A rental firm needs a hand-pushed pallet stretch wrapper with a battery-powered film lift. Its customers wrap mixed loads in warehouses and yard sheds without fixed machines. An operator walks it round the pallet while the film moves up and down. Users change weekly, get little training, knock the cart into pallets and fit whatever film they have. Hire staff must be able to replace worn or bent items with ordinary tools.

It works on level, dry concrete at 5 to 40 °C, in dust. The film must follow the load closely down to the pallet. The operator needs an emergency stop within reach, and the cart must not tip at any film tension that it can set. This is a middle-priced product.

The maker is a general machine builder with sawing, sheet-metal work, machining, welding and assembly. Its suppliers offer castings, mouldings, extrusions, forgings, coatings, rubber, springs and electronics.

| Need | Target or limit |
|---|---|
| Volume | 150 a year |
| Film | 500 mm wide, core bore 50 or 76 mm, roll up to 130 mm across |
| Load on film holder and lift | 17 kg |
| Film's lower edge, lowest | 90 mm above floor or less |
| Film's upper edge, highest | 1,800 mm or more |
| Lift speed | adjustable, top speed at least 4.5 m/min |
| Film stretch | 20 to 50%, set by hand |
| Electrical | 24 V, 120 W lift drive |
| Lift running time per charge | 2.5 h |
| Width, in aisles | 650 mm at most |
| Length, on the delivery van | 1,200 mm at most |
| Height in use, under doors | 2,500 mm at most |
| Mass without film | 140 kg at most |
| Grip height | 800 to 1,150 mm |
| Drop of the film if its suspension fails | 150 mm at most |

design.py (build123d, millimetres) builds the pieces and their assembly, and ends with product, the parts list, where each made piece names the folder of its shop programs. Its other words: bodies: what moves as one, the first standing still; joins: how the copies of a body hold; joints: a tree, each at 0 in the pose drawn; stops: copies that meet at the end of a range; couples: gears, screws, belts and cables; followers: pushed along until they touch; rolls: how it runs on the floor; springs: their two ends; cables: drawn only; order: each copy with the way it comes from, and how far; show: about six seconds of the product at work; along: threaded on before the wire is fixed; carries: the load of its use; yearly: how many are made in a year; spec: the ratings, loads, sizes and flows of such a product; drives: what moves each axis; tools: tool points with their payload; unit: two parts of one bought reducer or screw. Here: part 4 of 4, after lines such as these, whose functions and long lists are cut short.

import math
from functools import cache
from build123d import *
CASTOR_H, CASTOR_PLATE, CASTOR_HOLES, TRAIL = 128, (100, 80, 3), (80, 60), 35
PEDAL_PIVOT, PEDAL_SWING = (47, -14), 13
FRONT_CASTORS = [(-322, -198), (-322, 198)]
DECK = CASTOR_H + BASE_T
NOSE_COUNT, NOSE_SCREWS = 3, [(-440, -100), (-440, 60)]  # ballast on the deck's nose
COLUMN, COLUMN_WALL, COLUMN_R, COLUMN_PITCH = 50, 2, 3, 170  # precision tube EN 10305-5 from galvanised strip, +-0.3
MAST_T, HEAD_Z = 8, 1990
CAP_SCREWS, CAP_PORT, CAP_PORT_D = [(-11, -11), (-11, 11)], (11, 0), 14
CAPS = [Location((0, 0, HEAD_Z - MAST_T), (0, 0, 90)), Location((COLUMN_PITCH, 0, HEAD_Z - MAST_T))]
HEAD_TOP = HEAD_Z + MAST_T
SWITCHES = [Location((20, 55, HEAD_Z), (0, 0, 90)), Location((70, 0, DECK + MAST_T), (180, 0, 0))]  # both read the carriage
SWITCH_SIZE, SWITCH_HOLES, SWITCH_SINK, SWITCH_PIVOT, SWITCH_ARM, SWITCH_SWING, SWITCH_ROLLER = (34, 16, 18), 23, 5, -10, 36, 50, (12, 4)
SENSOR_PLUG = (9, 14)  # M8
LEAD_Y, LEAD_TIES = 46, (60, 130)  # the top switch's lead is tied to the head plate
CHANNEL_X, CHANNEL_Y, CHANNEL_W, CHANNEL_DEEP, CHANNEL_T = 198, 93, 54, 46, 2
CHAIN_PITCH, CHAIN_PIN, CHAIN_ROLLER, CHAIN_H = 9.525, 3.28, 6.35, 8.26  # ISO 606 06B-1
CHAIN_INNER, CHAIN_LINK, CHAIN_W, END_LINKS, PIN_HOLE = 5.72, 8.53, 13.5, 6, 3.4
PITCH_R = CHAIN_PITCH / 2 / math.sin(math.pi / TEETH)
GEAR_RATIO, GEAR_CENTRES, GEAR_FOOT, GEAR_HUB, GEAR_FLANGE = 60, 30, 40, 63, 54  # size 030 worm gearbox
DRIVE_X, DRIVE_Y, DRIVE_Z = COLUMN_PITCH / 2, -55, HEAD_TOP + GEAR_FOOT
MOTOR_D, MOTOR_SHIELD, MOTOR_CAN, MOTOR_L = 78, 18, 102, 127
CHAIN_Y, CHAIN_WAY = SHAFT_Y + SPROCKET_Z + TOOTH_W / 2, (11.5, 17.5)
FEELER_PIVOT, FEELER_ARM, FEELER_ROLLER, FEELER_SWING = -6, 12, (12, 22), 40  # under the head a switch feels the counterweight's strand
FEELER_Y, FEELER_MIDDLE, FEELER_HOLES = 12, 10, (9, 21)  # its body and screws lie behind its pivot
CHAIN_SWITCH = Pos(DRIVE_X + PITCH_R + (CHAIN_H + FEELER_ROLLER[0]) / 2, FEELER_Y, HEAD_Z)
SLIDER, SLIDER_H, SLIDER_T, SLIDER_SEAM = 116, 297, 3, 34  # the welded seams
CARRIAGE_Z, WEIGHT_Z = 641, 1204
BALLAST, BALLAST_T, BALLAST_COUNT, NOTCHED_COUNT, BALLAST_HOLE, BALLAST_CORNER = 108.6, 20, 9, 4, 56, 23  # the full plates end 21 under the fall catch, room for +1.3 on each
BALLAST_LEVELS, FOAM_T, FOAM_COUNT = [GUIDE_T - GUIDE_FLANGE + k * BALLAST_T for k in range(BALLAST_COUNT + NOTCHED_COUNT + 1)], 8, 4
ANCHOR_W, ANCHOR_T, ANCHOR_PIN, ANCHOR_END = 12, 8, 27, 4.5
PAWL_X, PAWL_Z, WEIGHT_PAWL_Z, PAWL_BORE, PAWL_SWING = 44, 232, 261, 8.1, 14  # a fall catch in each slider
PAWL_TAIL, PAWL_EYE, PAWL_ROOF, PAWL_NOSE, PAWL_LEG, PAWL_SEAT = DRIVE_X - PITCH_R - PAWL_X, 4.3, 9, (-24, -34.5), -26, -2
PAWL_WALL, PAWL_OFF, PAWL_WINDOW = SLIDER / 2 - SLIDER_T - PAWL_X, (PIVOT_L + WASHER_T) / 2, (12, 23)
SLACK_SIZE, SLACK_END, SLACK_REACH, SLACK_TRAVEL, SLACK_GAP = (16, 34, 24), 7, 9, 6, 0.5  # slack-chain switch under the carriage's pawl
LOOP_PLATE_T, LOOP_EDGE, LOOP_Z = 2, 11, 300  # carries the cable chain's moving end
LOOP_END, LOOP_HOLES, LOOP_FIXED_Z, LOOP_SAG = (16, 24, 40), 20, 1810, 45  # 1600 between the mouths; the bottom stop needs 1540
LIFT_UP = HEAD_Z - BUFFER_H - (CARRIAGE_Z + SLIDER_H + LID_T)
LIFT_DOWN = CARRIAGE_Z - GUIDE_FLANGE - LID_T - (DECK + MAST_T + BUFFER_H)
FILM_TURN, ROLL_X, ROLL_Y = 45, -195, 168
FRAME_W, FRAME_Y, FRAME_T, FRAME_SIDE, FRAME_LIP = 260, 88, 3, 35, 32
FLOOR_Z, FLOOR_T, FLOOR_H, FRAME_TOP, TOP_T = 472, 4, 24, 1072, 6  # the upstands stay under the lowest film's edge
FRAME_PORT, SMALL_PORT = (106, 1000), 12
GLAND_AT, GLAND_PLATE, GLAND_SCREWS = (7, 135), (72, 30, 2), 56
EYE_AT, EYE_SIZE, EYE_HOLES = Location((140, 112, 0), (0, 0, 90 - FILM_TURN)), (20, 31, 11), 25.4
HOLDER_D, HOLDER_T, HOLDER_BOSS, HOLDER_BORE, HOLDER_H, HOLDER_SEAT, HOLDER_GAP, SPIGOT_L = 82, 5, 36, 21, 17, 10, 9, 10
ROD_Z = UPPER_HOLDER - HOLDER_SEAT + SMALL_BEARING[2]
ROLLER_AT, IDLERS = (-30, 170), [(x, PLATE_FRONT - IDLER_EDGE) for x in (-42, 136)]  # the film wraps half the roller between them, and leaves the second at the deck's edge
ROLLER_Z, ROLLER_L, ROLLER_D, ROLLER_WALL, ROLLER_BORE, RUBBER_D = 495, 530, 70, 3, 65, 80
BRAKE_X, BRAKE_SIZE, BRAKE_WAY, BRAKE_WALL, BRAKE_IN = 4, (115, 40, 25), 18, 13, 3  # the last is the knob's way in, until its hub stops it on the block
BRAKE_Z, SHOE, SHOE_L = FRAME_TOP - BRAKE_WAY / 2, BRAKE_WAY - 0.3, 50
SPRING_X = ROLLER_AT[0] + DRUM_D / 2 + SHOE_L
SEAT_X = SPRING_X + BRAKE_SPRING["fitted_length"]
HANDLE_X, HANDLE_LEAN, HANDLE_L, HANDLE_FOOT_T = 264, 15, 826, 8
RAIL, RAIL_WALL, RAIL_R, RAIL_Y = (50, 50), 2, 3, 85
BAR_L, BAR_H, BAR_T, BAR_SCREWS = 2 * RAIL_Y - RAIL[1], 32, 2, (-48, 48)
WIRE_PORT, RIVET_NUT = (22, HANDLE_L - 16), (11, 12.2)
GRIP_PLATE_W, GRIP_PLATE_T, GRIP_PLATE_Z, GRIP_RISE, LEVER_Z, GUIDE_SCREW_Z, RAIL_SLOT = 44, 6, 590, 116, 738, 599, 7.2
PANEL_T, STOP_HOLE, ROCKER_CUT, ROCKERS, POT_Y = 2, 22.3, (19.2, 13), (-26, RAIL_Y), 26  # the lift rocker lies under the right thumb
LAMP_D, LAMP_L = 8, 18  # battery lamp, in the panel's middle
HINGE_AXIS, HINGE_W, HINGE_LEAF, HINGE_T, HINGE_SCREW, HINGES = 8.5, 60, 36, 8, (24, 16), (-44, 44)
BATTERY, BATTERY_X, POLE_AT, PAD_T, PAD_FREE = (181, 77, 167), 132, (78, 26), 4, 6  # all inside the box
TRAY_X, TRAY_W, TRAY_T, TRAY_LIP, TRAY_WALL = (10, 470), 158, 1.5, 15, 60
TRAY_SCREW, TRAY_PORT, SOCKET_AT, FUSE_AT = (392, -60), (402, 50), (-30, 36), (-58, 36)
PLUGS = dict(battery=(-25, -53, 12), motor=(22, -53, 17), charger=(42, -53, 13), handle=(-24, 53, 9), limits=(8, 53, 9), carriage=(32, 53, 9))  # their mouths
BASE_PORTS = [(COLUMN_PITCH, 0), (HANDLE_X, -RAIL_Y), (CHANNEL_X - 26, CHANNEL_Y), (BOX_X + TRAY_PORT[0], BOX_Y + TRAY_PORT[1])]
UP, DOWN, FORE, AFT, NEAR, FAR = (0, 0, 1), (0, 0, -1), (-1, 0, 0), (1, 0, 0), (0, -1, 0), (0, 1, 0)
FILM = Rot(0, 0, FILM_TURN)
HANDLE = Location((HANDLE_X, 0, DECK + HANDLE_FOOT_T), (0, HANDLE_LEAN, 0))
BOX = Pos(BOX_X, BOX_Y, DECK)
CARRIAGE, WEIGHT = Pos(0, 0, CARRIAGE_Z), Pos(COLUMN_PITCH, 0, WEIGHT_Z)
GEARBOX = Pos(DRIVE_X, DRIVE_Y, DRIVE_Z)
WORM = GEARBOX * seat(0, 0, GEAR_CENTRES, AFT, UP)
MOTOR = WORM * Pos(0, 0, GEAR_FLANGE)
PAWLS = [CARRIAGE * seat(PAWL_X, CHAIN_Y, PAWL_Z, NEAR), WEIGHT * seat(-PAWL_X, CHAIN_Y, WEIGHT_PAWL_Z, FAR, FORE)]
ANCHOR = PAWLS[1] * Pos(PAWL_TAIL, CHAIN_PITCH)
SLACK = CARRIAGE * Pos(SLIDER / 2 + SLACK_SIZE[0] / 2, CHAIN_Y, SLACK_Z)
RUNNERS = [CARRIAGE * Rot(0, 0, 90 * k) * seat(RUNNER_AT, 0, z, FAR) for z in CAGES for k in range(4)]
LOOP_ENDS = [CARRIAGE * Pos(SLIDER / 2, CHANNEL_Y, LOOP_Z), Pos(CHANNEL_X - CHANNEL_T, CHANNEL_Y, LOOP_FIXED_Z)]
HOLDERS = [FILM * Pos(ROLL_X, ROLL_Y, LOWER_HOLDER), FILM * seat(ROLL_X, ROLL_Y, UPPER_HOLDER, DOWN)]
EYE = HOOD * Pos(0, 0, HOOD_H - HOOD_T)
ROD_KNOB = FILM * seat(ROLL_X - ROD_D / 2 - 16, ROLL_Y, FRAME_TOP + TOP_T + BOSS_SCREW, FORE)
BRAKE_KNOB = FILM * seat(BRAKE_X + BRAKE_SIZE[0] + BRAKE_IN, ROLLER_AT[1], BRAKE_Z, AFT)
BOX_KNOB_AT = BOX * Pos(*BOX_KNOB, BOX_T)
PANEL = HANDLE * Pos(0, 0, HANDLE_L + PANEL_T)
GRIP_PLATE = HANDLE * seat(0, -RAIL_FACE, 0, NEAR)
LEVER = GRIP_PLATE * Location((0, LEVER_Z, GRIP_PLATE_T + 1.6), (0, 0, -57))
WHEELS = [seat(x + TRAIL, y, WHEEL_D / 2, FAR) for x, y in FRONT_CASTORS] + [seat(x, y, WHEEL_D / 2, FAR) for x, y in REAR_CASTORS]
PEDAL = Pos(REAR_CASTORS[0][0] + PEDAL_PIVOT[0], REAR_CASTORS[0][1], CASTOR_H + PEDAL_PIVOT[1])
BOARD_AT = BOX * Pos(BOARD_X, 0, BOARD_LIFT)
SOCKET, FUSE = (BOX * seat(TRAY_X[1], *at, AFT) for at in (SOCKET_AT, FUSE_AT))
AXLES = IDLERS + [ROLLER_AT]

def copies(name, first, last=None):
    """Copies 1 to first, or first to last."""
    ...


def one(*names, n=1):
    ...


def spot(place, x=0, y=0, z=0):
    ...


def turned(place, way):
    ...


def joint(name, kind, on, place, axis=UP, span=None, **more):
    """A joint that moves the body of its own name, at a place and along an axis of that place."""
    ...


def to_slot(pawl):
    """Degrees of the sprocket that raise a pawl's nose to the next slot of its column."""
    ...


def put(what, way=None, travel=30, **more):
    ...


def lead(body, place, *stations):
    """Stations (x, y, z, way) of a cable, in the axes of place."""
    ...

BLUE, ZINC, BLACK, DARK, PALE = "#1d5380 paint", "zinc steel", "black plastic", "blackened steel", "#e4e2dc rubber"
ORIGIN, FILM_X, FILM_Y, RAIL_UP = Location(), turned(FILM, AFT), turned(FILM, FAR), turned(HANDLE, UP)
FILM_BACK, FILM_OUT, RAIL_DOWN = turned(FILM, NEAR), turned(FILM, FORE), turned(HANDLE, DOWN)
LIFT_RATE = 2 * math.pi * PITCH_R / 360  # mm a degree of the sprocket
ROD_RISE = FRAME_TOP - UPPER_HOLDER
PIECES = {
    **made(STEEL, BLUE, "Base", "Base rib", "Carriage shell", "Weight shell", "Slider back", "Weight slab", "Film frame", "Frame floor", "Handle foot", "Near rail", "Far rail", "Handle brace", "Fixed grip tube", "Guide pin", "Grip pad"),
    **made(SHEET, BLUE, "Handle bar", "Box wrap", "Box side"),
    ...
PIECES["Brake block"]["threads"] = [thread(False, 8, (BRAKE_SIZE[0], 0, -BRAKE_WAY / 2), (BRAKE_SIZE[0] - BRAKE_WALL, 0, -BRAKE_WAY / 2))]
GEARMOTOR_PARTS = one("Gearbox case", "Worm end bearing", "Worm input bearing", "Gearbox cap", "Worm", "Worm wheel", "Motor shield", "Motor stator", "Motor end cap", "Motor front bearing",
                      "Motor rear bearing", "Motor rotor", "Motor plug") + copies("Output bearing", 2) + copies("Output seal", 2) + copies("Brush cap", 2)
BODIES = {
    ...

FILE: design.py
    "near swivel": ["Swivel fork-1"],
    "far swivel": ["Swivel fork-2"],
    "near front wheel": one("Front tyre", "Front wheel"),
    "far front wheel": one("Front tyre", "Front wheel", n=2),
    "near rear wheel": one("Rear tyre", "Rear wheel"),
    "far rear wheel": one("Rear tyre", "Rear wheel", n=2),
    "pedal": ["Brake pedal-1"],
    "sprocket": one("Drive shaft", "Worm wheel", "Shaft collar", "Collar washer", "Collar screw", "Sprocket", "Sprocket circlip") + copies("Key", 2),
    "rotor": one("Worm", "Motor rotor"),
    "lift": one("Carriage shell", "Slider back", "Lower carriage guide", "Upper carriage guide", "Pawl block", "Pawl pivot", "Pawl washer", "Pawl spring", "Spring peg", "Slack switch", "Loop plate", "Cable chain end", "Film frame", "Frame floor",
                "Frame top", "Frame cover", "Gland plate", "Gland", "Gland nut", "Photocell bracket", "Photocell", "Roll arm", "Roll pin", "Roll pin screw", "Holder circlip", "Rod boss", "Small inner ring",
                "Wave washer", "Drag pad", "Drag pin", "Roller axle", "Brake block", "Brake spring", "Frame grommet") + copies("Small inner ring", 3, 6) + copies("Cover screw", 6) + copies("Roller pin", 8)
            + [c for n in ("Carriage bracket", "Pawl block screw", "Slack switch screw", "Loop plate screw", "Cable chain screw", "Gland plate screw", "Photocell screw", "Arm screw", "Idler axle", "Large inner ring",
                           "Roller circlip", "Loop plate nut", "Arm nut", "Photocell bracket screw") for c in copies(n, 2)]
            + [c for n in ("Top screw", "Lip nut", "Lower axle screw", "Upper axle screw") for c in copies(n, 3)]
            + [c for n in ("Carriage tie rod", "Top nut", "Guide nut", "Bottom nut", "Roller cage", "Cage screw", "Ear nut", "Ear screw", "Brake block screw", "Idler circlip") for c in copies(n, 4)],
    **{f"guide roller {n}": [f"Guide roller-{n}"] for n in range(1, 9)},
    "counterweight": one("Slider back", "Pawl pivot", "Pawl washer", "Pawl spring", "Spring peg", n=2) + one("Weight shell", "Lower guide", "Upper guide", "Weight lid", "Weight slab", "Weight pawl block")
                     + copies("Ballast plate", BALLAST_COUNT) + copies("Notched plate", NOTCHED_COUNT) + copies("Ballast pad", FOAM_COUNT) + copies("Slab screw", 2) + copies("Weight tie rod", 4) + copies("Weight washer", 4)
                     + [c for n in ("Top nut", "Guide nut", "Bottom nut") for c in copies(n, 5, 8)],
    "top limit": ["Limit lever-1"],
    "bottom limit": ["Limit lever-2"],
    "chain switch": ["Chain lever-1"],
    "pawl": one("Pawl", "Chain end"),
    "weight pawl": one("Pawl", "Chain end", n=2) + one("Connecting link", "Chain anchor"),
    "slack switch": ["Slack plunger-1"],
    "film roll": one("Holder hub", "Ribbed cone", "Small outer ring", "Film core", "Film"),
    "clamp rod": one("Clamp rod", "Ball knob") + one("Small inner ring", "Holder circlip", n=2),
    "upper holder": one("Holder hub", "Small outer ring", n=2) + ["Holder cone-1"],
    "rod knob": one("Rod knob", "Rod knob stud"),
    "first idler": ["Idler tube-1"] + copies("Small outer ring", 3, 4),
    "second idler": ["Idler tube-2"] + copies("Small outer ring", 5, 6),
    "brake roller": one("Roller tube", "Roller rubber", "Roller hub", "Brake drum") + copies("Large outer ring", 2),
    "brake shoe": ["Brake shoe-1"],
    "brake knob": one("Brake knob", "Brake knob stud", "Brake nut", "Brake washer"),
    "grip": one("Grip plate", "Sliding grip tube", "Guide screw") + ["Grip-2"],
    "grip lever": one("Clamping lever", "Lever insert", "Lever washer"),
    "stop button": ["Stop button head-1"],
    "main switch": ["Main rocker-1"],
    "lift switch": ["Lift rocker-1"],
    "speed knob": one("Potentiometer shaft", "Speed knob"),
    "box cover": ["Box wrap-1"] + copies("Box side", 2) + copies("Hinge cover leaf", 2) + copies("Hinge cover screw", 4) + copies("Hinge nut", 4),
    "box knob": one("Box knob", "Box knob stud"),
}

JOINS = [
    ["Base rib-1", "Base-1", "weld"],  # stitched, clear of the tapped holes
    *[[f"{end} column-1", other, "weld"] for n, end in ((1, "Front"), (2, "Rear")) for other in ("Mast foot-1", f"Column cap-{n}")],
    ["Slider back-1", "Carriage shell-1", "weld"],
    ["Slider back-2", "Weight shell-1", "weld"],
    ["Film frame-1", "Frame floor-1", "weld"],
    ["Rod boss-1", "Frame top-1", "weld"],
    *[[rail, other, "weld"] for rail in one("Near rail", "Far rail") for other in one("Handle foot", "Handle brace", "Handle bar")],
    *[["Grip pad-1", other, "weld"] for other in one("Far rail", "Fixed grip tube")],
    ["Guide pin-1", "Near rail-1", "weld"],
    ["Sliding grip tube-1", "Grip plate-1", "weld"],
    *[[side, "Box wrap-1", "weld"] for side in copies("Box side", 2)],
    *[[nut, sheet, "press"] for name, count, sheet in [  # pressed until the sheet flows into their undercut
        ("Channel nut", 1, "Cable channel-1"), ("Ear nut", 4, "Film frame-1"), ("Lip nut", 3, "Film frame-1"), ("Arm nut", 2, "Frame floor-1"), ("Loop plate nut", 2, "Carriage shell-1"),
        ("Hinge nut", 4, "Box wrap-1"), ("Board standoff", 4, "Battery tray-1")] for nut in copies(name, count)],
    *[[f"Spring peg-{n}", f"{shell} shell-1", "press"] for n, shell in ((1, "Carriage"), (2, "Weight"))],  # clinched likewise
    ["Drag pin-1", "Roll arm-1", "press"],
    # bearings are pressed into N7 seats with retaining compound
    *[[f"Small outer ring-{n + 1}", seat, "press"] for n, seat in enumerate(copies("Holder hub", 2) + 2 * ["Idler tube-1"] + 2 * ["Idler tube-2"])],
    ["Large outer ring-1", "Roller hub-1", "press"],
    ["Large outer ring-2", "Brake drum-1", "press"],
    *[[end, "Roller tube-1", "press"] for end in one("Roller hub", "Brake drum")],
    *[[cone, f"Holder hub-{n}", "press"] for n, cone in ((1, "Ribbed cone-1"), (2, "Holder cone-1"))],  # onto a knurl
    ["Roller rubber-1", "Roller tube-1", "glue"],
    ["Battery pad-1", "Battery tray-1", "glue"],
    *[[f"Battery pole-{n}", f"Battery-{(n + 1) // 2}", "glue"] for n in range(1, 5)],  # potted in the lid by the battery's maker
    ["Lamp lens-1", "Battery lamp-1", "glue"],  # potted likewise
    *[[f"{end} tyre-{n}", f"{end} wheel-{n}", "glue"] for end in ("Front", "Rear") for n in (1, 2)],  # cast onto the primed centre by the castor's maker
    *[[clip, shaft, "snap"] for shaft, clips in [("Drive shaft-1", ["Sprocket circlip-1"]), ("Roll pin-1", ["Holder circlip-1"]), ("Clamp rod-1", ["Holder circlip-2"]), ("Roller axle-1", copies("Roller circlip", 2)),
                                                 ("Idler axle-1", copies("Idler circlip", 2)), ("Idler axle-2", copies("Idler circlip", 3, 4))] for clip in clips],
    ["Grip-1", "Fixed grip tube-1", "press"],
    ["Grip-2", "Sliding grip tube-1", "press"],
    ["Speed knob-1", "Potentiometer shaft-1", "press"],
    ["Lever nut-1", "Near rail-1", "crimp"],  # its sleeve is upset behind the wall
    *[[switch, "Control panel-1", "snap"] for switch in one("Main switch", "Lift switch")],
    ["Chain end-1", "Pawl-1", "linked"],  # the pin of a connecting link, on which the chain stays plumb while the pawl swings
    *[[*pair, "linked"] for pair in (("Chain end-2", "Chain anchor-1"), ("Connecting link-1", "Chain anchor-1"), ("Connecting link-1", "Pawl-2"))],  # likewise
    ["Film core-1", "Ribbed cone-1", "rests"],
]

JOINTS = [
    *[joint(f"{side} swivel", "hinge", "chassis", Pos(*p, CASTOR_H)) for side, p in zip(("near", "far"), FRONT_CASTORS)],
    *[joint(f"{side} front wheel", "hinge", f"{side} swivel", place) for side, place in zip(("near", "far"), WHEELS[:2])],
    *[joint(f"{side} rear wheel", "hinge", "chassis", place) for side, place in zip(("near", "far"), WHEELS[2:])],
    joint("pedal", "hinge", "chassis", PEDAL, FAR, [0, PEDAL_SWING], holds_by=["Brake pedal-1", "Fixed fork-1"]),  # by the bought castor's own catch, which isn't drawn
    joint("sprocket", "hinge", "chassis", GEARBOX, FAR, [-math.floor(LIFT_DOWN / LIFT_RATE), math.floor(LIFT_UP / LIFT_RATE)]),
    joint("rotor", "hinge", "chassis", WORM),
    joint("lift", "slide", "chassis", CARRIAGE, UP, [-LIFT_DOWN, LIFT_UP]),
    joint("counterweight", "slide", "chassis", WEIGHT, UP, [-LIFT_UP, LIFT_DOWN]),
    *[joint(f"guide roller {n + 1}", "hinge", "lift", place) for n, place in enumerate(RUNNERS)],
    *[joint(name, "hinge", "chassis", place * Pos(0, 0, SWITCH_PIVOT), FAR, [0, SWITCH_SWING]) for name, place in zip(("top limit", "bottom limit"), SWITCHES)],
    joint("chain switch", "hinge", "chassis", CHAIN_SWITCH * Pos(0, 0, FEELER_PIVOT), FAR, [0, FEELER_SWING], holds_by="load"),  # the taut chain holds it back against the switch's own spring
    *[joint(name, "hinge", on, place, DOWN, [0, PAWL_SWING], after={"sprocket": way * to_slot(place)}, holds_by="load")  # the chain's pull holds them off against their springs
      for name, on, place, way in zip(("pawl", "weight pawl"), ("lift", "counterweight"), PAWLS, (1, -1))],
    joint("slack switch", "slide", "lift", SLACK, DOWN, [0, SLACK_TRAVEL]),
    joint("film roll", "hinge", "lift", HOLDERS[0], holds_by=["Drag pad-1", "Holder hub-1"]),
    joint("clamp rod", "slide", "lift", FILM * Pos(ROLL_X, ROLL_Y, ROD_Z), UP, [0, ROD_RISE], after={"rod knob": 360}, holds_by=["Rod knob stud-1", "Clamp rod-1"]),  # once loose it can also turn
    joint("upper holder", "hinge", "clamp rod", HOLDERS[1], DOWN),  # the core takes it along by friction
    joint("rod knob", "screw", "lift", ROD_KNOB, UP, [0, 4500], pitch=0.8, comes_out=True),
    *[joint(name, "hinge", "lift", FILM * Pos(*p, ROLLER_Z)) for name, p in zip(("first idler", "second idler", "brake roller"), AXLES)],  # turned by the running film, which isn't drawn
    joint("brake shoe", "slide", "lift", FILM * Pos(SPRING_X, ROLLER_AT[1], BRAKE_Z), AFT, [0, 1]),  # it follows the drum's run-out and its own wear
    joint("brake knob", "screw", "lift", BRAKE_KNOB, UP, [-BRAKE_IN * 360 / 1.25, 1415], pitch=1.25),
    joint("grip", "slide", "chassis", GRIP_PLATE * Pos(0, LEVER_Z), FAR, [0, GRIP_RISE], after={"grip lever": 90}, holds_by=["Lever washer-1", "Grip plate-1"]),
    joint("grip lever", "screw", "chassis", LEVER, UP, [0, 130], pitch=1.25),  # until it meets the grip; its handle can be lifted and reset
    joint("stop button", "slide", "chassis", PANEL * Pos(0, -RAIL_Y), DOWN, [0, 5]),
    joint("main switch", "hinge", "chassis", PANEL * Pos(0, ROCKERS[0], 1), FAR, [0, 20]),
    joint("lift switch", "hinge", "chassis", PANEL * Pos(0, ROCKERS[1], 1), FAR, [-10, 10]),
    joint("speed knob", "hinge", "chassis", PANEL * Pos(0, POT_Y), UP, [-150, 150]),
    joint("box cover", "hinge", "chassis", BOX * Pos(-HINGE_AXIS, 0, HINGE_AXIS), NEAR, [0, 90], after={"box knob": 4500}, holds_by=["Hinge cover leaf-1", "Hinge base leaf-1"]),  # friction brakes its fall; open, it leans past centre
    joint("box knob", "screw", "chassis", BOX_KNOB_AT, UP, [0, 4500], pitch=0.8, comes_out=True),
]

# Supply: two 12 V 17 Ah blocks in series, 24 V through the 15 A fuse to the lift board (2.5 mm2); the charging socket feeds them through the board's 5 A fuse.
# Control rail, 24 V, fused at 0.5 A: board, main switch, stop button, back to the board; it feeds both relay coils, battery lamp and the 12 V 20 mA rail of timer and comparators.
# Lift motor, 6.5 A rated, limited to 8.6 A (15.8 N m) and cut off after about 2 s there: 30 A relays K1 and K2 and the PWM switch Q1, by 2 x 1.5 mm2 down the rear column.
# With both relays off it is shorted, and brakes with 26 A for 70 ms.
# Up, while the rocker is held: J5.3, top limit, chain switch, J5.4, K1. Down, while it is held: bottom limit, slack-chain switch, K2.
# The chain switch is closed only while the counterweight hangs in its strand: if the weight lands on something or sticks, raising stops within 15 mm, and lowering lifts it off again.
# Q1 runs only while one of these two chains is closed, so rocker, switches and stop button each cut the motor twice. Under 21 V the lamp lights and raising stops; lowering goes on.
def to_board(plug, start, offset, bend, pin=0):
    """From a port in the base, under the plate, up through the tray and down onto a plug of the board."""
    port, end = Vector(*BASE_PORTS[3]) + Vector(*offset), Vector(spot(BOARD_AT * Pos(pin, 0), *PLUGS[plug]))
    across, over = (port - Vector(*start)).normalized(), Vector(end.X - port.X, end.Y - port.Y).normalized()
    low, high = CASTOR_H - 2 - bend, DECK + 42 + bend
    stations = [((*start, DECK + MAST_T), DOWN), ((*start, CASTOR_H - 2), DOWN), (Vector(*start, low) + across * bend, across), (port + Vector(0, 0, low) - across * bend, across),
                (port + Vector(0, 0, CASTOR_H - 2), UP), (port + Vector(0, 0, high - bend), UP), (Vector(port.X + end.X, port.Y + end.Y, 2 * high) / 2, over), (end, DOWN)]
    return [station for point, way in stations for station in lead("chassis", ORIGIN, (*point, tuple(way)))]


def cable(d, finish, *runs):
    return {"d": d, "finish": finish, "through": [station for run in runs for station in run]}


def plug_end(plug, pin=0):
    return lead("chassis", BOARD_AT * Pos(pin, 0) * Pos(*PLUGS[plug]), (0, 0, 15, DOWN), (0, 0, 0, DOWN))


CHAIN_STUB, POLE_Z, LOOP_R = END_LINKS * CHAIN_PITCH, TRAY_T + PAD_T + BATTERY[2] - 10, (CHANNEL_X - CHANNEL_T - SLIDER / 2) / 2
POLE_X, POLE_Y, SPLIT = BATTERY_X + POLE_AT[0], BATTERY[1] / 2 + POLE_AT[1], (12, -RAIL_Y + 8, HANDLE_L - 75)
CHAIN_TOP, STOP_TERMINAL = Pos(DRIVE_X, CHAIN_Y, DRIVE_Z), HANDLE_L + PANEL_T - 44
LOOP_X = [SLIDER / 2 - LOOP_END[0] / 2, CHANNEL_X - CHANNEL_T - LOOP_END[0] / 2]
LOOP = (lead("lift", Pos(0, CHANNEL_Y, CARRIAGE_Z), (LOOP_X[0], 0, LOOP_Z - LOOP_END[2] / 2, DOWN), (LOOP_X[0], 0, LOOP_R - LOOP_SAG, DOWN), (sum(LOOP_X) / 2, 0, -LOOP_SAG, AFT),
             (LOOP_X[1], 0, LOOP_R - LOOP_SAG, UP))
        + lead("chassis", LOOP_ENDS[1], (-LOOP_END[0] / 2, 0, -LOOP_END[2] / 2, UP)))
CABLES = [
    cable(8, "#4a3b2c paint",  # lift chain: between its end links the roller chain is drawn round
          lead("lift", PAWLS[0], (PAWL_TAIL, CHAIN_STUB, 0, FAR)),
          lead("chassis", CHAIN_TOP, (-PITCH_R, 0, 0, UP)), lead("sprocket", CHAIN_TOP, (0, 0, PITCH_R, AFT)), lead("chassis", CHAIN_TOP, (PITCH_R, 0, 0, DOWN)),
          lead("counterweight", ANCHOR, (0, ANCHOR_PIN + CHAIN_STUB, 0, NEAR))),
    cable(16, BLACK, LOOP),  # cable chain: drawn round, with its bight riding on the lift
    cable(6, PALE,
          lead("lift", EYE, (-EYE_SIZE[0] / 2 - SENSOR_PLUG[1], 0, -EYE_SIZE[2] / 2, FORE)),
          lead("lift", FILM * Pos(0, 0, FRAME_TOP), (102, 86, 12, FORE), (70, 96, 14, (-1, 0.6, 0.6)), (26, 124, 51, (-1, 0.6, 0)), (*GLAND_AT, 32, DOWN), (*GLAND_AT, -16, DOWN),
               (32, GLAND_AT[1], -42, AFT), (84, 130, -62, (1, -0.3, -0.4)),
               (FRAME_PORT[0], FRAME_Y + 14, FRAME_PORT[1] - FRAME_TOP, NEAR), (FRAME_PORT[0], FRAME_Y - 8, FRAME_PORT[1] - FRAME_TOP, NEAR)),
          lead("lift", LOOP_ENDS[0], (-10, 0, 26, DOWN), (-10, 0, 0, DOWN)), LOOP[1:-1],
          lead("chassis", LOOP_ENDS[1], (-10, 0, 0, UP), (-10, 0, 30, UP), (-22, -9, 48, (-0.8, -0.6, 0)), (-34, -18, 30, DOWN), (-34, -18, DECK + 90 - LOOP_FIXED_Z, DOWN)),
          to_board("carriage", (BASE_PORTS[2][0] - 4, CHANNEL_Y), (5.6, 2.6), 18)),
    cable(4, "black rubber",  # slack-chain switch
          lead("lift", SLACK, (0, 0, -SLACK_SIZE[2] - SENSOR_PLUG[1], DOWN), (-4, 18, -56, FAR), (-5, 68, -56, FAR), (-18, 82, -30, UP)),
          lead("lift", LOOP_ENDS[0], (-10, -25, 22, UP), (-10, -12.5, 34.5, FAR), (-10, 0, 22, DOWN))),
    cable(8, "#9b9690 rubber",  # motor
          lead("chassis", MOTOR, (-MOTOR_D / 2 - 11, 0, MOTOR_CAN - 40, DOWN)),
          lead("chassis", CAPS[1], (CAP_PORT[0], -30, 44, (0, 1, 0.3)), (*CAP_PORT, 14, DOWN), (*CAP_PORT, -30, DOWN), (4.5, 0, -120, DOWN)),
          to_board("motor", (COLUMN_PITCH + 4.5, 0), (0, -5.3), 24)),
    *[cable(4, "black rubber", lead("chassis", place, (SWITCH_SIZE[0] / 2 + SENSOR_PLUG[1], 0, -SWITCH_SIZE[2] / 2, AFT)), lead("chassis", ORIGIN, *run),  # limit switches
            to_board("limits", (BASE_PORTS[2][0] + 4, CHANNEL_Y + k * 2.5), offset, 12, k * 2.5))
      for k, place, offset, run in [
          (-1, SWITCHES[0], (0.3, 1.8), [(26, 100, HEAD_Z, (0.5, 0, 1)), (40, 80, HEAD_TOP + 3, (0.3, -1, 0)), *[(x, LEAD_Y, HEAD_TOP + 2.5, AFT) for x in LEAD_TIES], (152, 64, HEAD_TOP + 3, (0.3, 1, 0)),
                                         (156, 80, HEAD_Z - 6, DOWN), (156, 72, HEAD_Z - 90, DOWN), (156, 72, DECK + 90, DOWN)]),
          (1, SWITCHES[1], (0.4, 7.2), [(116, 30, DECK + 14, FAR), (134, 88, DECK + 16, (1, 0.5, 0)), (160, CHANNEL_Y + 3, DECK + 22, AFT)])]],
    cable(4, "black rubber",  # chain switch: at the channel's top it is wired into the top limit's lead
          lead("chassis", CHAIN_SWITCH * Pos(FEELER_MIDDLE, 0, -SWITCH_SIZE[2] / 2), (0, SWITCH_SIZE[1] / 2 + SENSOR_PLUG[1], 0, FAR), (0, 46, 0, FAR), (17, 63, 0, AFT)),
          lead("chassis", ORIGIN, (158, 74, HEAD_Z - 28, DOWN), (156, 72, HEAD_Z - 90, DOWN))),
    cable(7, "black rubber",  # handle
          lead("chassis", HANDLE, (*SPLIT, DOWN), (0, -RAIL_Y, 600, DOWN), (0, -RAIL_Y, 60, DOWN)),
          to_board("handle", BASE_PORTS[1], (-5.2, 2.6), 21)),
    cable(2, "red rubber", lead("chassis", HANDLE, (*SPLIT, UP), (0, -RAIL_Y - 14, STOP_TERMINAL, UP))),  # from the stop button
    cable(2, "red rubber",  # main switch to stop button
          lead("chassis", HANDLE, (0, ROCKERS[0] - 2.4, HANDLE_L - 15, NEAR), (-12, BAR_SCREWS[0], WIRE_PORT[1] - 3, NEAR), (-6.5, -RAIL_Y + 25, WIRE_PORT[1] - 3, NEAR), (-14, -RAIL_Y + 14, WIRE_PORT[1] - 16, DOWN),
               (-7, -RAIL_Y + 14, STOP_TERMINAL - 14, AFT), (0, -RAIL_Y + 14, STOP_TERMINAL, UP))),
    *[cable(3, "black rubber",  # main switch, lamp, lift switch, potentiometer
            lead("chassis", HANDLE, (*SPLIT, UP), (12, -RAIL_Y + 13, WIRE_PORT[1] - 20, UP), (x, -BAR_L / 2 - 1, WIRE_PORT[1] + z, FAR), (x + 3, BAR_SCREWS[0], WIRE_PORT[1] + z, FAR), *end))
      for x, z, end in [(7, 0, [(7, ROCKERS[0] - 2.4, HANDLE_L - 15, FAR)]),
                        (4.5, -6, [(0, -10, HANDLE_L - 26.5, FAR), (0, 0, HANDLE_L + PANEL_T - LAMP_L, UP)]),
                        (6.5, -3.2, [(14, 0, WIRE_PORT[1] - 7, FAR), (9, BAR_SCREWS[1], WIRE_PORT[1] - 2, FAR), (5, BAR_L / 2 + 1, WIRE_PORT[1], FAR), (7, ROCKERS[1] - 2.4, HANDLE_L - 15, FAR)]),
                        (6.5, 3.2, [(14, ROCKERS[0], WIRE_PORT[1] + 3, FAR), (16, POT_Y - 6.1, HANDLE_L - 3.5, FAR)])]],
    cable(4, "black rubber", lead("chassis", BOX, (POLE_X, POLE_AT[1] - BATTERY[1] / 2 + 6, POLE_Z, FAR), (POLE_X, BATTERY[1] / 2 - POLE_AT[1] - 6, POLE_Z, FAR))),  # battery link
    cable(4, "black rubber", lead("chassis", BOX, (POLE_X + 6, -POLE_Y, POLE_Z, AFT), (POLE_X + 60, -POLE_Y, POLE_Z - 45, DOWN)), plug_end("battery", -2.5)),
    cable(4, "red rubber", lead("chassis", BOX, (POLE_X + 6, POLE_Y, POLE_Z, AFT), (POLE_X + 110, 20, 120, (1, -1, -1))), lead("chassis", FUSE, (0, 0, -40, UP))),
    cable(4, "red rubber", lead("chassis", FUSE, (0, 8, -25, FAR)), lead("chassis", BOX, (380, FUSE_AT[0] + 6, 90, FORE)), plug_end("battery", 2.5)),
    cable(5, "black rubber", lead("chassis", SOCKET, (0, 0, -14, DOWN)), lead("chassis", BOX, (396, -40, 62, (-1, -0.5, 0))), plug_end("charger")),
]


def group(name, *steps):
    return {"group": name, "steps": list(steps)}


def bearing(size, n, way, travel=15):
    return put([f"{size} inner ring-{n}", f"{size} outer ring-{n}"], way, travel)


def roller_set(n, guide, way):
    """Four rollers on their pins between two cages, screwed to their guide, which lies that way."""
    rollers = range(4 * n - 3, 4 * n + 1)
    return [*[group(f"guide roller {k}", put(f"Roller pin-{k}"), put(f"Guide roller-{k}", turned(RUNNERS[k - 1], UP), 55)) for k in rollers],
            group(f"roller set {n}", put(f"Roller cage-{2 * n - 1}"), *[put(f"@guide roller {k}", UP) for k in rollers], put(f"Roller cage-{2 * n}", UP), put(guide, way), put(copies("Cage screw", 2 * n - 1, 2 * n), way, 40))]


def fall_catch(n, block):
    side, tail = turned(PAWLS[n - 1], UP), turned(PAWLS[n - 1], AFT)
    return [group(f"fall catch {n}", put(block), put(f"Pawl washer-{n}", side), put(f"Pawl-{n}", side), put(f"Pawl pivot-{n}", side), put(f"Pawl spring-{n}", tail)),
            put(f"@fall catch {n}", path=[turned(PAWLS[n - 1], (-20, 0, 0)), (0, 0, 160)])]


def slider(n, shell, lid, guides, inside, below):
    """The lid with its tie rods and upper guide is built first, and dropped into the shell onto the lower guide."""
    nuts = lambda name: copies(name, 4 * n - 3, 4 * n)
    return [group(f"{shell} lid", put(lid), put(guides[1], DOWN), put(copies(f"{shell} tie rod", 4), UP, 340), put(nuts("Top nut"), UP), put(nuts("Guide nut"), DOWN, 320)),
            group(shell, put(f"{shell} shell-1"), put(f"Slider back-{n}", FAR), put(guides[0], DOWN, 40), *inside, put(f"@{shell} lid", UP, 340), below, put(nuts("Bottom nut"), DOWN))]


ORDER = [
    put("Base-1"),
    put("Base rib-1", DOWN),
    *[put(one("Swivel plate", "Swivel fork", "Front tyre", "Front wheel", n=n), DOWN) for n in (1, 2)],
    put(one("Fixed fork", "Rear tyre", "Rear wheel", "Brake pedal"), DOWN),
    put(one("Fixed fork", "Rear tyre", "Rear wheel", n=2), DOWN),
    *[put([f"Castor screw-{n}" for n in screws], path=[(0, 0, -12), (side, 0, 0)]) for screws, side in (((1, 2, 5, 6), -150), ((3, 4, 7, 8), 150))],
    *[put(copies("Castor screw", 9, 16)[k::2], path=[(0, 0, -12), (0, side, 0)]) for k, side in enumerate((-50, 50))],
    put(copies("Base grommet", 4), UP),
    *[put(plate, UP) for plate in copies("Nose plate", NOSE_COUNT)],
    put(copies("Nose screw", 2), UP, 80),
    group("mast", put("Mast foot-1"), put(one("Front column", "Rear column"), UP), put(copies("Column cap", 2), UP)),
    put("@mast", UP),
    put(copies("Mast screw", 6), UP),
    put(copies("Buffer", 3, 4), UP),
    put(one("Limit switch", "Limit lever", n=2), UP),
    put(copies("Switch screw", 3, 4), UP),
    *roller_set(1, "Lower carriage guide-1", DOWN),
    *roller_set(2, "Upper carriage guide-1", UP),
    *slider(1, "Carriage", "Carriage bracket-2", ("@roller set 1", "@roller set 2"),
            [put("Spring peg-1", AFT), put(copies("Loop plate nut", 2), FORE, 10), *fall_catch(1, "Pawl block-1"), put(copies("Pawl block screw", 2), AFT),
             put(one("Slack switch", "Slack plunger"), AFT), put(copies("Slack switch screw", 2), AFT)], put("Carriage bracket-1", DOWN)),
    put("@Carriage", UP, 1400),
    *slider(2, "Weight", "Weight lid-1", one("Lower guide", "Upper guide"),
            [*[put(plate, UP, 310) for plate in copies("Ballast plate", BALLAST_COUNT)], put("Spring peg-2", FORE), *fall_catch(2, "Weight pawl block-1"), put("Weight slab-1", FORE),
             put(copies("Slab screw", 2), path=[(41, 0, 0), (0, 0, 160)]), *[put(plate, UP, 120) for plate in copies("Notched plate", NOTCHED_COUNT) + copies("Ballast pad", FOAM_COUNT)]], put(copies("Weight washer", 4), DOWN)),
    put("@Weight", UP, 820),
    put("Cap grommet-1", UP),
    group("cable channel", put("Cable channel-1"), put("Channel nut-1", DOWN), put("Cable chain end-2", FORE), put(copies("Cable chain screw", 3, 4), AFT)),
    put("@cable channel", FAR),
    put("Channel foot screw-1", UP),
    group("loop plate", put("Loop plate-1"), put("Cable chain end-1", FORE), put(copies("Cable chain screw", 2), AFT)),
    put("@loop plate", AFT, 10),
    put(copies("Loop plate screw", 2), AFT, 15),
    group("output shaft", put("Drive shaft-1"), put(copies("Key", 2), UP), put("Sprocket-1", FAR), put("Sprocket circlip-1", FAR)),
    group("head", put("Head plate-1"), put(copies("Buffer", 2), DOWN), put(one("Limit switch", "Limit lever"), DOWN), put(one("Chain switch", "Chain lever"), DOWN),
          put(copies("Switch screw", 2) + copies("Chain switch screw", 2), DOWN),
          put(GEARMOTOR_PARTS, UP), put(["Nut plate-1", "Nut plate-3"], NEAR, 15), put(["Nut plate-2", "Nut plate-4"], FAR, 15), put(copies("Gearbox screw", 4), DOWN),
          put("@output shaft", FAR, 90), *[put(piece, NEAR) for piece in one("Shaft collar", "Collar washer", "Collar screw")]),
    put("@head", UP, 40),
    put(copies("Head screw", 4) + ["Channel head screw-1"], UP, 20),
    put("Connecting link-1", in_place="opened"),
    put("Chain anchor-1", in_place="opened"),
    put(copies("Chain end", 2), in_place="opened"),
    put("Chain guard-1", FAR, 90),
    put(copies("Guard screw", 2), UP),
    *[group(f"idler {n}", put(f"Idler axle-{n}"), put(f"Idler tube-{n}", DOWN, 560), bearing("Small", 2 * n + 2, UP, 60), put(f"Idler circlip-{2 * n}", UP, 60),
            bearing("Small", 2 * n + 1, DOWN, 40), put(f"Idler circlip-{2 * n - 1}", DOWN, 40)) for n in (1, 2)],
    group("roller body", put("Roller tube-1"), put("Roller rubber-1", UP, 520), put("Roller hub-1", DOWN), put("Brake drum-1", UP)),
    group("brake roller", put("Roller axle-1"), put("@roller body", DOWN, 600), bearing("Large", 2, UP), put("Roller circlip-2", UP), bearing("Large", 1, DOWN, 40), put("Roller circlip-1", DOWN)),
    group("lower holder", put("Holder hub-1"), bearing("Small", 1, DOWN), put("Roll pin-1", DOWN), put("Holder circlip-1", UP), put("Ribbed cone-1", UP)),
    group("upper holder", put("Holder hub-2"), bearing("Small", 2, UP), put("Clamp rod-1", UP), put("Holder circlip-2", DOWN), put("Holder cone-1", DOWN)),
    group("film brake", put("Brake block-1"), put("Brake nut-1", UP), put(one("Brake knob", "Brake knob stud"), FILM_X, 45), put("Brake washer-1", FILM_OUT, 15),
          put("Brake spring-1", path=[turned(FILM, (-10, 0, 0)), (0, 0, 20)]), put("Brake shoe-1", UP)),
    group("photocell", put("Photocell bracket-1"), put("Photocell-1", DOWN), put(copies("Photocell screw", 2), DOWN)),
    group("frame top", put("Frame top-1"), put("Rod boss-1", UP), put("@film brake", DOWN), put(copies("Brake block screw", 4), UP), put("@photocell", UP), put(copies("Photocell bracket screw", 2), UP),
          put("Gland plate-1", UP), put(copies("Gland plate screw", 2), UP), put("Gland-1", UP), put("Gland nut-1", DOWN),
          put("@upper holder", DOWN, 170), put("Ball knob-1", UP)),
    group("film frame", put("Frame floor-1"), put("Film frame-1", UP), put(copies("Ear nut", 4), FILM_Y, 10), put(copies("Lip nut", 3), DOWN, 10), put(copies("Arm nut", 2), FILM_X, 10),
          put("Frame grommet-1", FILM_BACK), put("Roll arm-1", FILM_OUT), put(copies("Arm screw", 2), FILM_OUT), put("Drag pin-1", UP), put("Wave washer-1", UP), put("Drag pad-1", UP),
          put("@lower holder", UP), put("Roll pin screw-1", DOWN), *[put(f"@{roller}", FILM_Y, 100) for roller in ("brake roller", "idler 1", "idler 2")], put(copies("Lower axle screw", 3), DOWN),
          put("@frame top", path=[turned(FILM, (2, 0, 0)), (0, 0, 80)]), put(copies("Top screw", 3) + copies("Upper axle screw", 3), UP), put("Frame cover-1", FILM_BACK), put(copies("Cover screw", 6), FILM_BACK)),
    put("@film frame", FILM_Y),
    put(copies("Ear screw", 4), FILM_BACK, 18),
    group("grip", put("Grip plate-1"), put("Sliding grip tube-1", NEAR), put("Grip-2", NEAR, 120), put("Guide screw-1", NEAR)),
    group("panel", put("Control panel-1"), put(one("Stop button body", "Stop button head"), RAIL_UP), put("Stop button nut-1", RAIL_DOWN), put("Stop button contacts-1", RAIL_DOWN),
          put(one("Main switch", "Main rocker"), RAIL_UP), put(one("Lift switch", "Lift rocker"), RAIL_UP), put(one("Speed potentiometer", "Potentiometer shaft"), RAIL_DOWN),
          put("Potentiometer nut-1", RAIL_UP), put("Speed knob-1", RAIL_UP), put(one("Battery lamp", "Lamp lens"), RAIL_UP), put("Lamp nut-1", RAIL_DOWN)),
    group("handle", put("Handle foot-1"), put("Far rail-1", RAIL_UP), put(one("Handle brace", "Handle bar"), NEAR), put("Near rail-1", NEAR), put("Grip pad-1", FAR), put("Fixed grip tube-1", FAR), put("Guide pin-1", NEAR),
          put("Lever nut-1", NEAR), put("Rail grommet-1", FAR, 10), put("Rail grommet-2", NEAR, 10), put("Film cleat-1", FAR), put(copies("Cleat screw", 2), FAR),
          put("Grip-1", FAR, 120), put("@grip", NEAR), put("Lever washer-1", NEAR), put(one("Clamping lever", "Lever insert"), NEAR), put(copies("Panel spacer", 2), RAIL_UP, 35),
          put(copies("Panel screw", 2), RAIL_DOWN), put("@panel", RAIL_UP, 55), put(copies("Panel screw", 3, 4), RAIL_UP)),
    put("@handle", UP),
    put(copies("Handle screw", 4), UP, 20),
    group("tray", put("Battery tray-1"), put(copies("Board standoff", 4), DOWN), put("Lift board-1", UP), put(copies("Board screw", 4), UP), put(one("Charging socket", "Fuse holder"), AFT, 45),
          put("Socket nut-1", FORE, 16), put("Fuse nut-1", FORE, 42)),
    put("@tray", UP),
    put("Tray screw-1", UP),
    put("Cable duct-1", DOWN),
    put(copies("Duct screw", 4), DOWN),
    put("Battery pad-1", UP),
    *[put([f"Battery-{n}", *copies("Battery pole", 2 * n - 1, 2 * n)], UP) for n in (1, 2)],
    put(copies("Battery strap", 2), UP, 175),
    put(copies("Strap screw", 4), UP),
    group("box cover", put("Box wrap-1"), put("Box side-1", NEAR), put("Box side-2", FAR), put(copies("Hinge nut", 4), AFT),
          *[put(one("Hinge base leaf", "Hinge cover leaf", n=n), FORE) for n in (1, 2)], put(copies("Hinge cover screw", 4), FORE, 17)),
    put("@box cover", UP, 185),
    put(copies("Hinge base screw", 4), UP, 17),
    put(one("Box knob", "Box knob stud"), UP),

    put(one("Film core", "Film"), path=[(0, 0, SPIGOT_L + 1), turned(FILM, (-150, 0, 0))], aside={piece: (0, 0, ROD_RISE) for piece in BODIES["clamp rod"] + BODIES["upper holder"]}),
    put(one("Rod knob", "Rod knob stud"), FILM_OUT),
]

product = {
    "name": "Hand-pushed pallet stretch wrapper with battery lift",
    "yearly": 150,
    "pieces": PIECES,
    "bodies": BODIES,
    "joins": JOINS,
    "joints": JOINTS,
    "stops": [
        {"joint": "lift", "at": LIFT_UP, "between": ["Carriage bracket-2", "Buffer-1"]},
        {"joint": "lift", "at": -LIFT_DOWN, "between": ["Carriage bracket-1", "Buffer-3"]},
        {"joint": "counterweight", "at": LIFT_DOWN, "between": ["Weight lid-1", "Buffer-2"]},
        *[{"joint": name, "at": at, "between": pair} for name, pair in (("pawl", ["Pawl-1", "Pawl block-1"]), ("weight pawl", ["Pawl-2", "Weight pawl block-1"])) for at in (0, PAWL_SWING)],
        {"joint": "clamp rod", "at": 0, "between": ["Holder cone-1", "Film core-1"]},
        {"joint": "clamp rod", "at": ROD_RISE, "between": ["Holder hub-2", "Frame top-1"]},
        {"joint": "rod knob", "at": 0, "between": ["Rod knob stud-1", "Clamp rod-1"]},
        *[{"joint": "grip", "at": at, "between": ["Grip plate-1", "Lever insert-1"]} for at in (0, GRIP_RISE)],
        {"joint": "grip lever", "at": 130, "between": ["Clamping lever-1", "Grip-2"]},
        {"joint": "pedal", "at": PEDAL_SWING, "between": ["Brake pedal-1", "Rear tyre-1"]},
        {"joint": "box cover", "at": 0, "between": ["Box side-1", "Base-1"]},
    ],
    "couples": [
        {"follows": "rotor", "drive": "sprocket", "ratio": GEAR_RATIO, "between": ["Worm-1", "Worm wheel-1"], "unit": True},
        {"follows": "lift", "drive": "sprocket", "ratio": LIFT_RATE, "cable": True},  # one open roller chain on the sprocket's teeth, for both
        {"follows": "counterweight", "drive": "lift", "ratio": -1, "cable": True},
    ],
    "followers": [
        {"joint": "top limit", "between": ["Limit lever-1", "Carriage bracket-2"], "toward": -1},
        {"joint": "bottom limit", "between": ["Limit lever-2", "Carriage bracket-1"], "toward": -1},
        {"joint": "slack switch", "between": ["Slack plunger-1", "Pawl-1"], "toward": -1},
        {"joint": "brake shoe", "between": ["Brake shoe-1", "Brake drum-1"], "toward": -1},
    ],
    "springs": [
        *[{"copy": f"Pawl spring-{n}", "from": [on, spot(place, PAWL_WALL, PAWL_LEG)], "to": [pawl, spot(place, PAWL_SEAT, PAWL_LEG)]}
          for n, on, pawl, place in zip((1, 2), ("lift", "counterweight"), ("pawl", "weight pawl"), PAWLS)],
        {"copy": "Brake spring-1", "from": ["brake shoe", spot(FILM, SPRING_X, ROLLER_AT[1], BRAKE_Z)], "to": ["brake knob", spot(FILM, SEAT_X, ROLLER_AT[1], BRAKE_Z)]},
    ],
    "rolls": {"along": FORE, "wheels": [[f"{side} {end} wheel", f"{end.title()} tyre-{n}"] for end in ("front", "rear") for n, side in ((1, "near"), (2, "far"))]},
    "drives": [{"joint": "sprocket", "by": ["Motor stator-1", "Motor rotor-1"], "rated": 12, "peak": 15.8, "speed": 280}],  # 0.41 N m through the worm at half efficiency; the peak is the board's current limit, the gearbox bears 17
    "tools": [{"on": "Ribbed cone-1", "at": spot(HOLDERS[0], 0, 0, HOLDER_H), "payload_kg": 17}],  # the load that holder and lift are built for; the frame takes rolls to 150 across
    "carries": [{"on": ["Ribbed cone-1"], "newtons": 170}],
    "cables": CABLES,
    "order": ORDER,
    "show": [
        {"move": {"lift switch": 10, "sprocket": -1350, "roll": 300, "film roll": 280, "upper holder": 280, "brake roller": 430, "first idler": -1070, "second idler": -1070}, "seconds": 1.5},
        {"move": {"lift switch": -10, "sprocket": 3100, "roll": 1100, "film roll": 1020, "upper holder": 1020, "brake roller": 1580, "first idler": -3940, "second idler": -3940}, "seconds": 3.5},
        {"move": {"lift switch": 0, "sprocket": 0, "roll": 1500, "film roll": 1390, "upper holder": 1390, "brake roller": 2150, "first idler": -5370, "second idler": -5370}, "seconds": 2},
    ],
    "spec": {
        "size": [None, 560, 2100],
        "grams": 131000,
        "volts": 24,
        "watts": 120,
        "run_hours": 2.5,
        "work": [{"drive": "sprocket", "by": "motor", "out": "lift", "travel": 1460, "newtons": 350, "rated": 12000}],
        "loads": [{"joint": "sprocket", "newton_metres": 12}],
    },
}
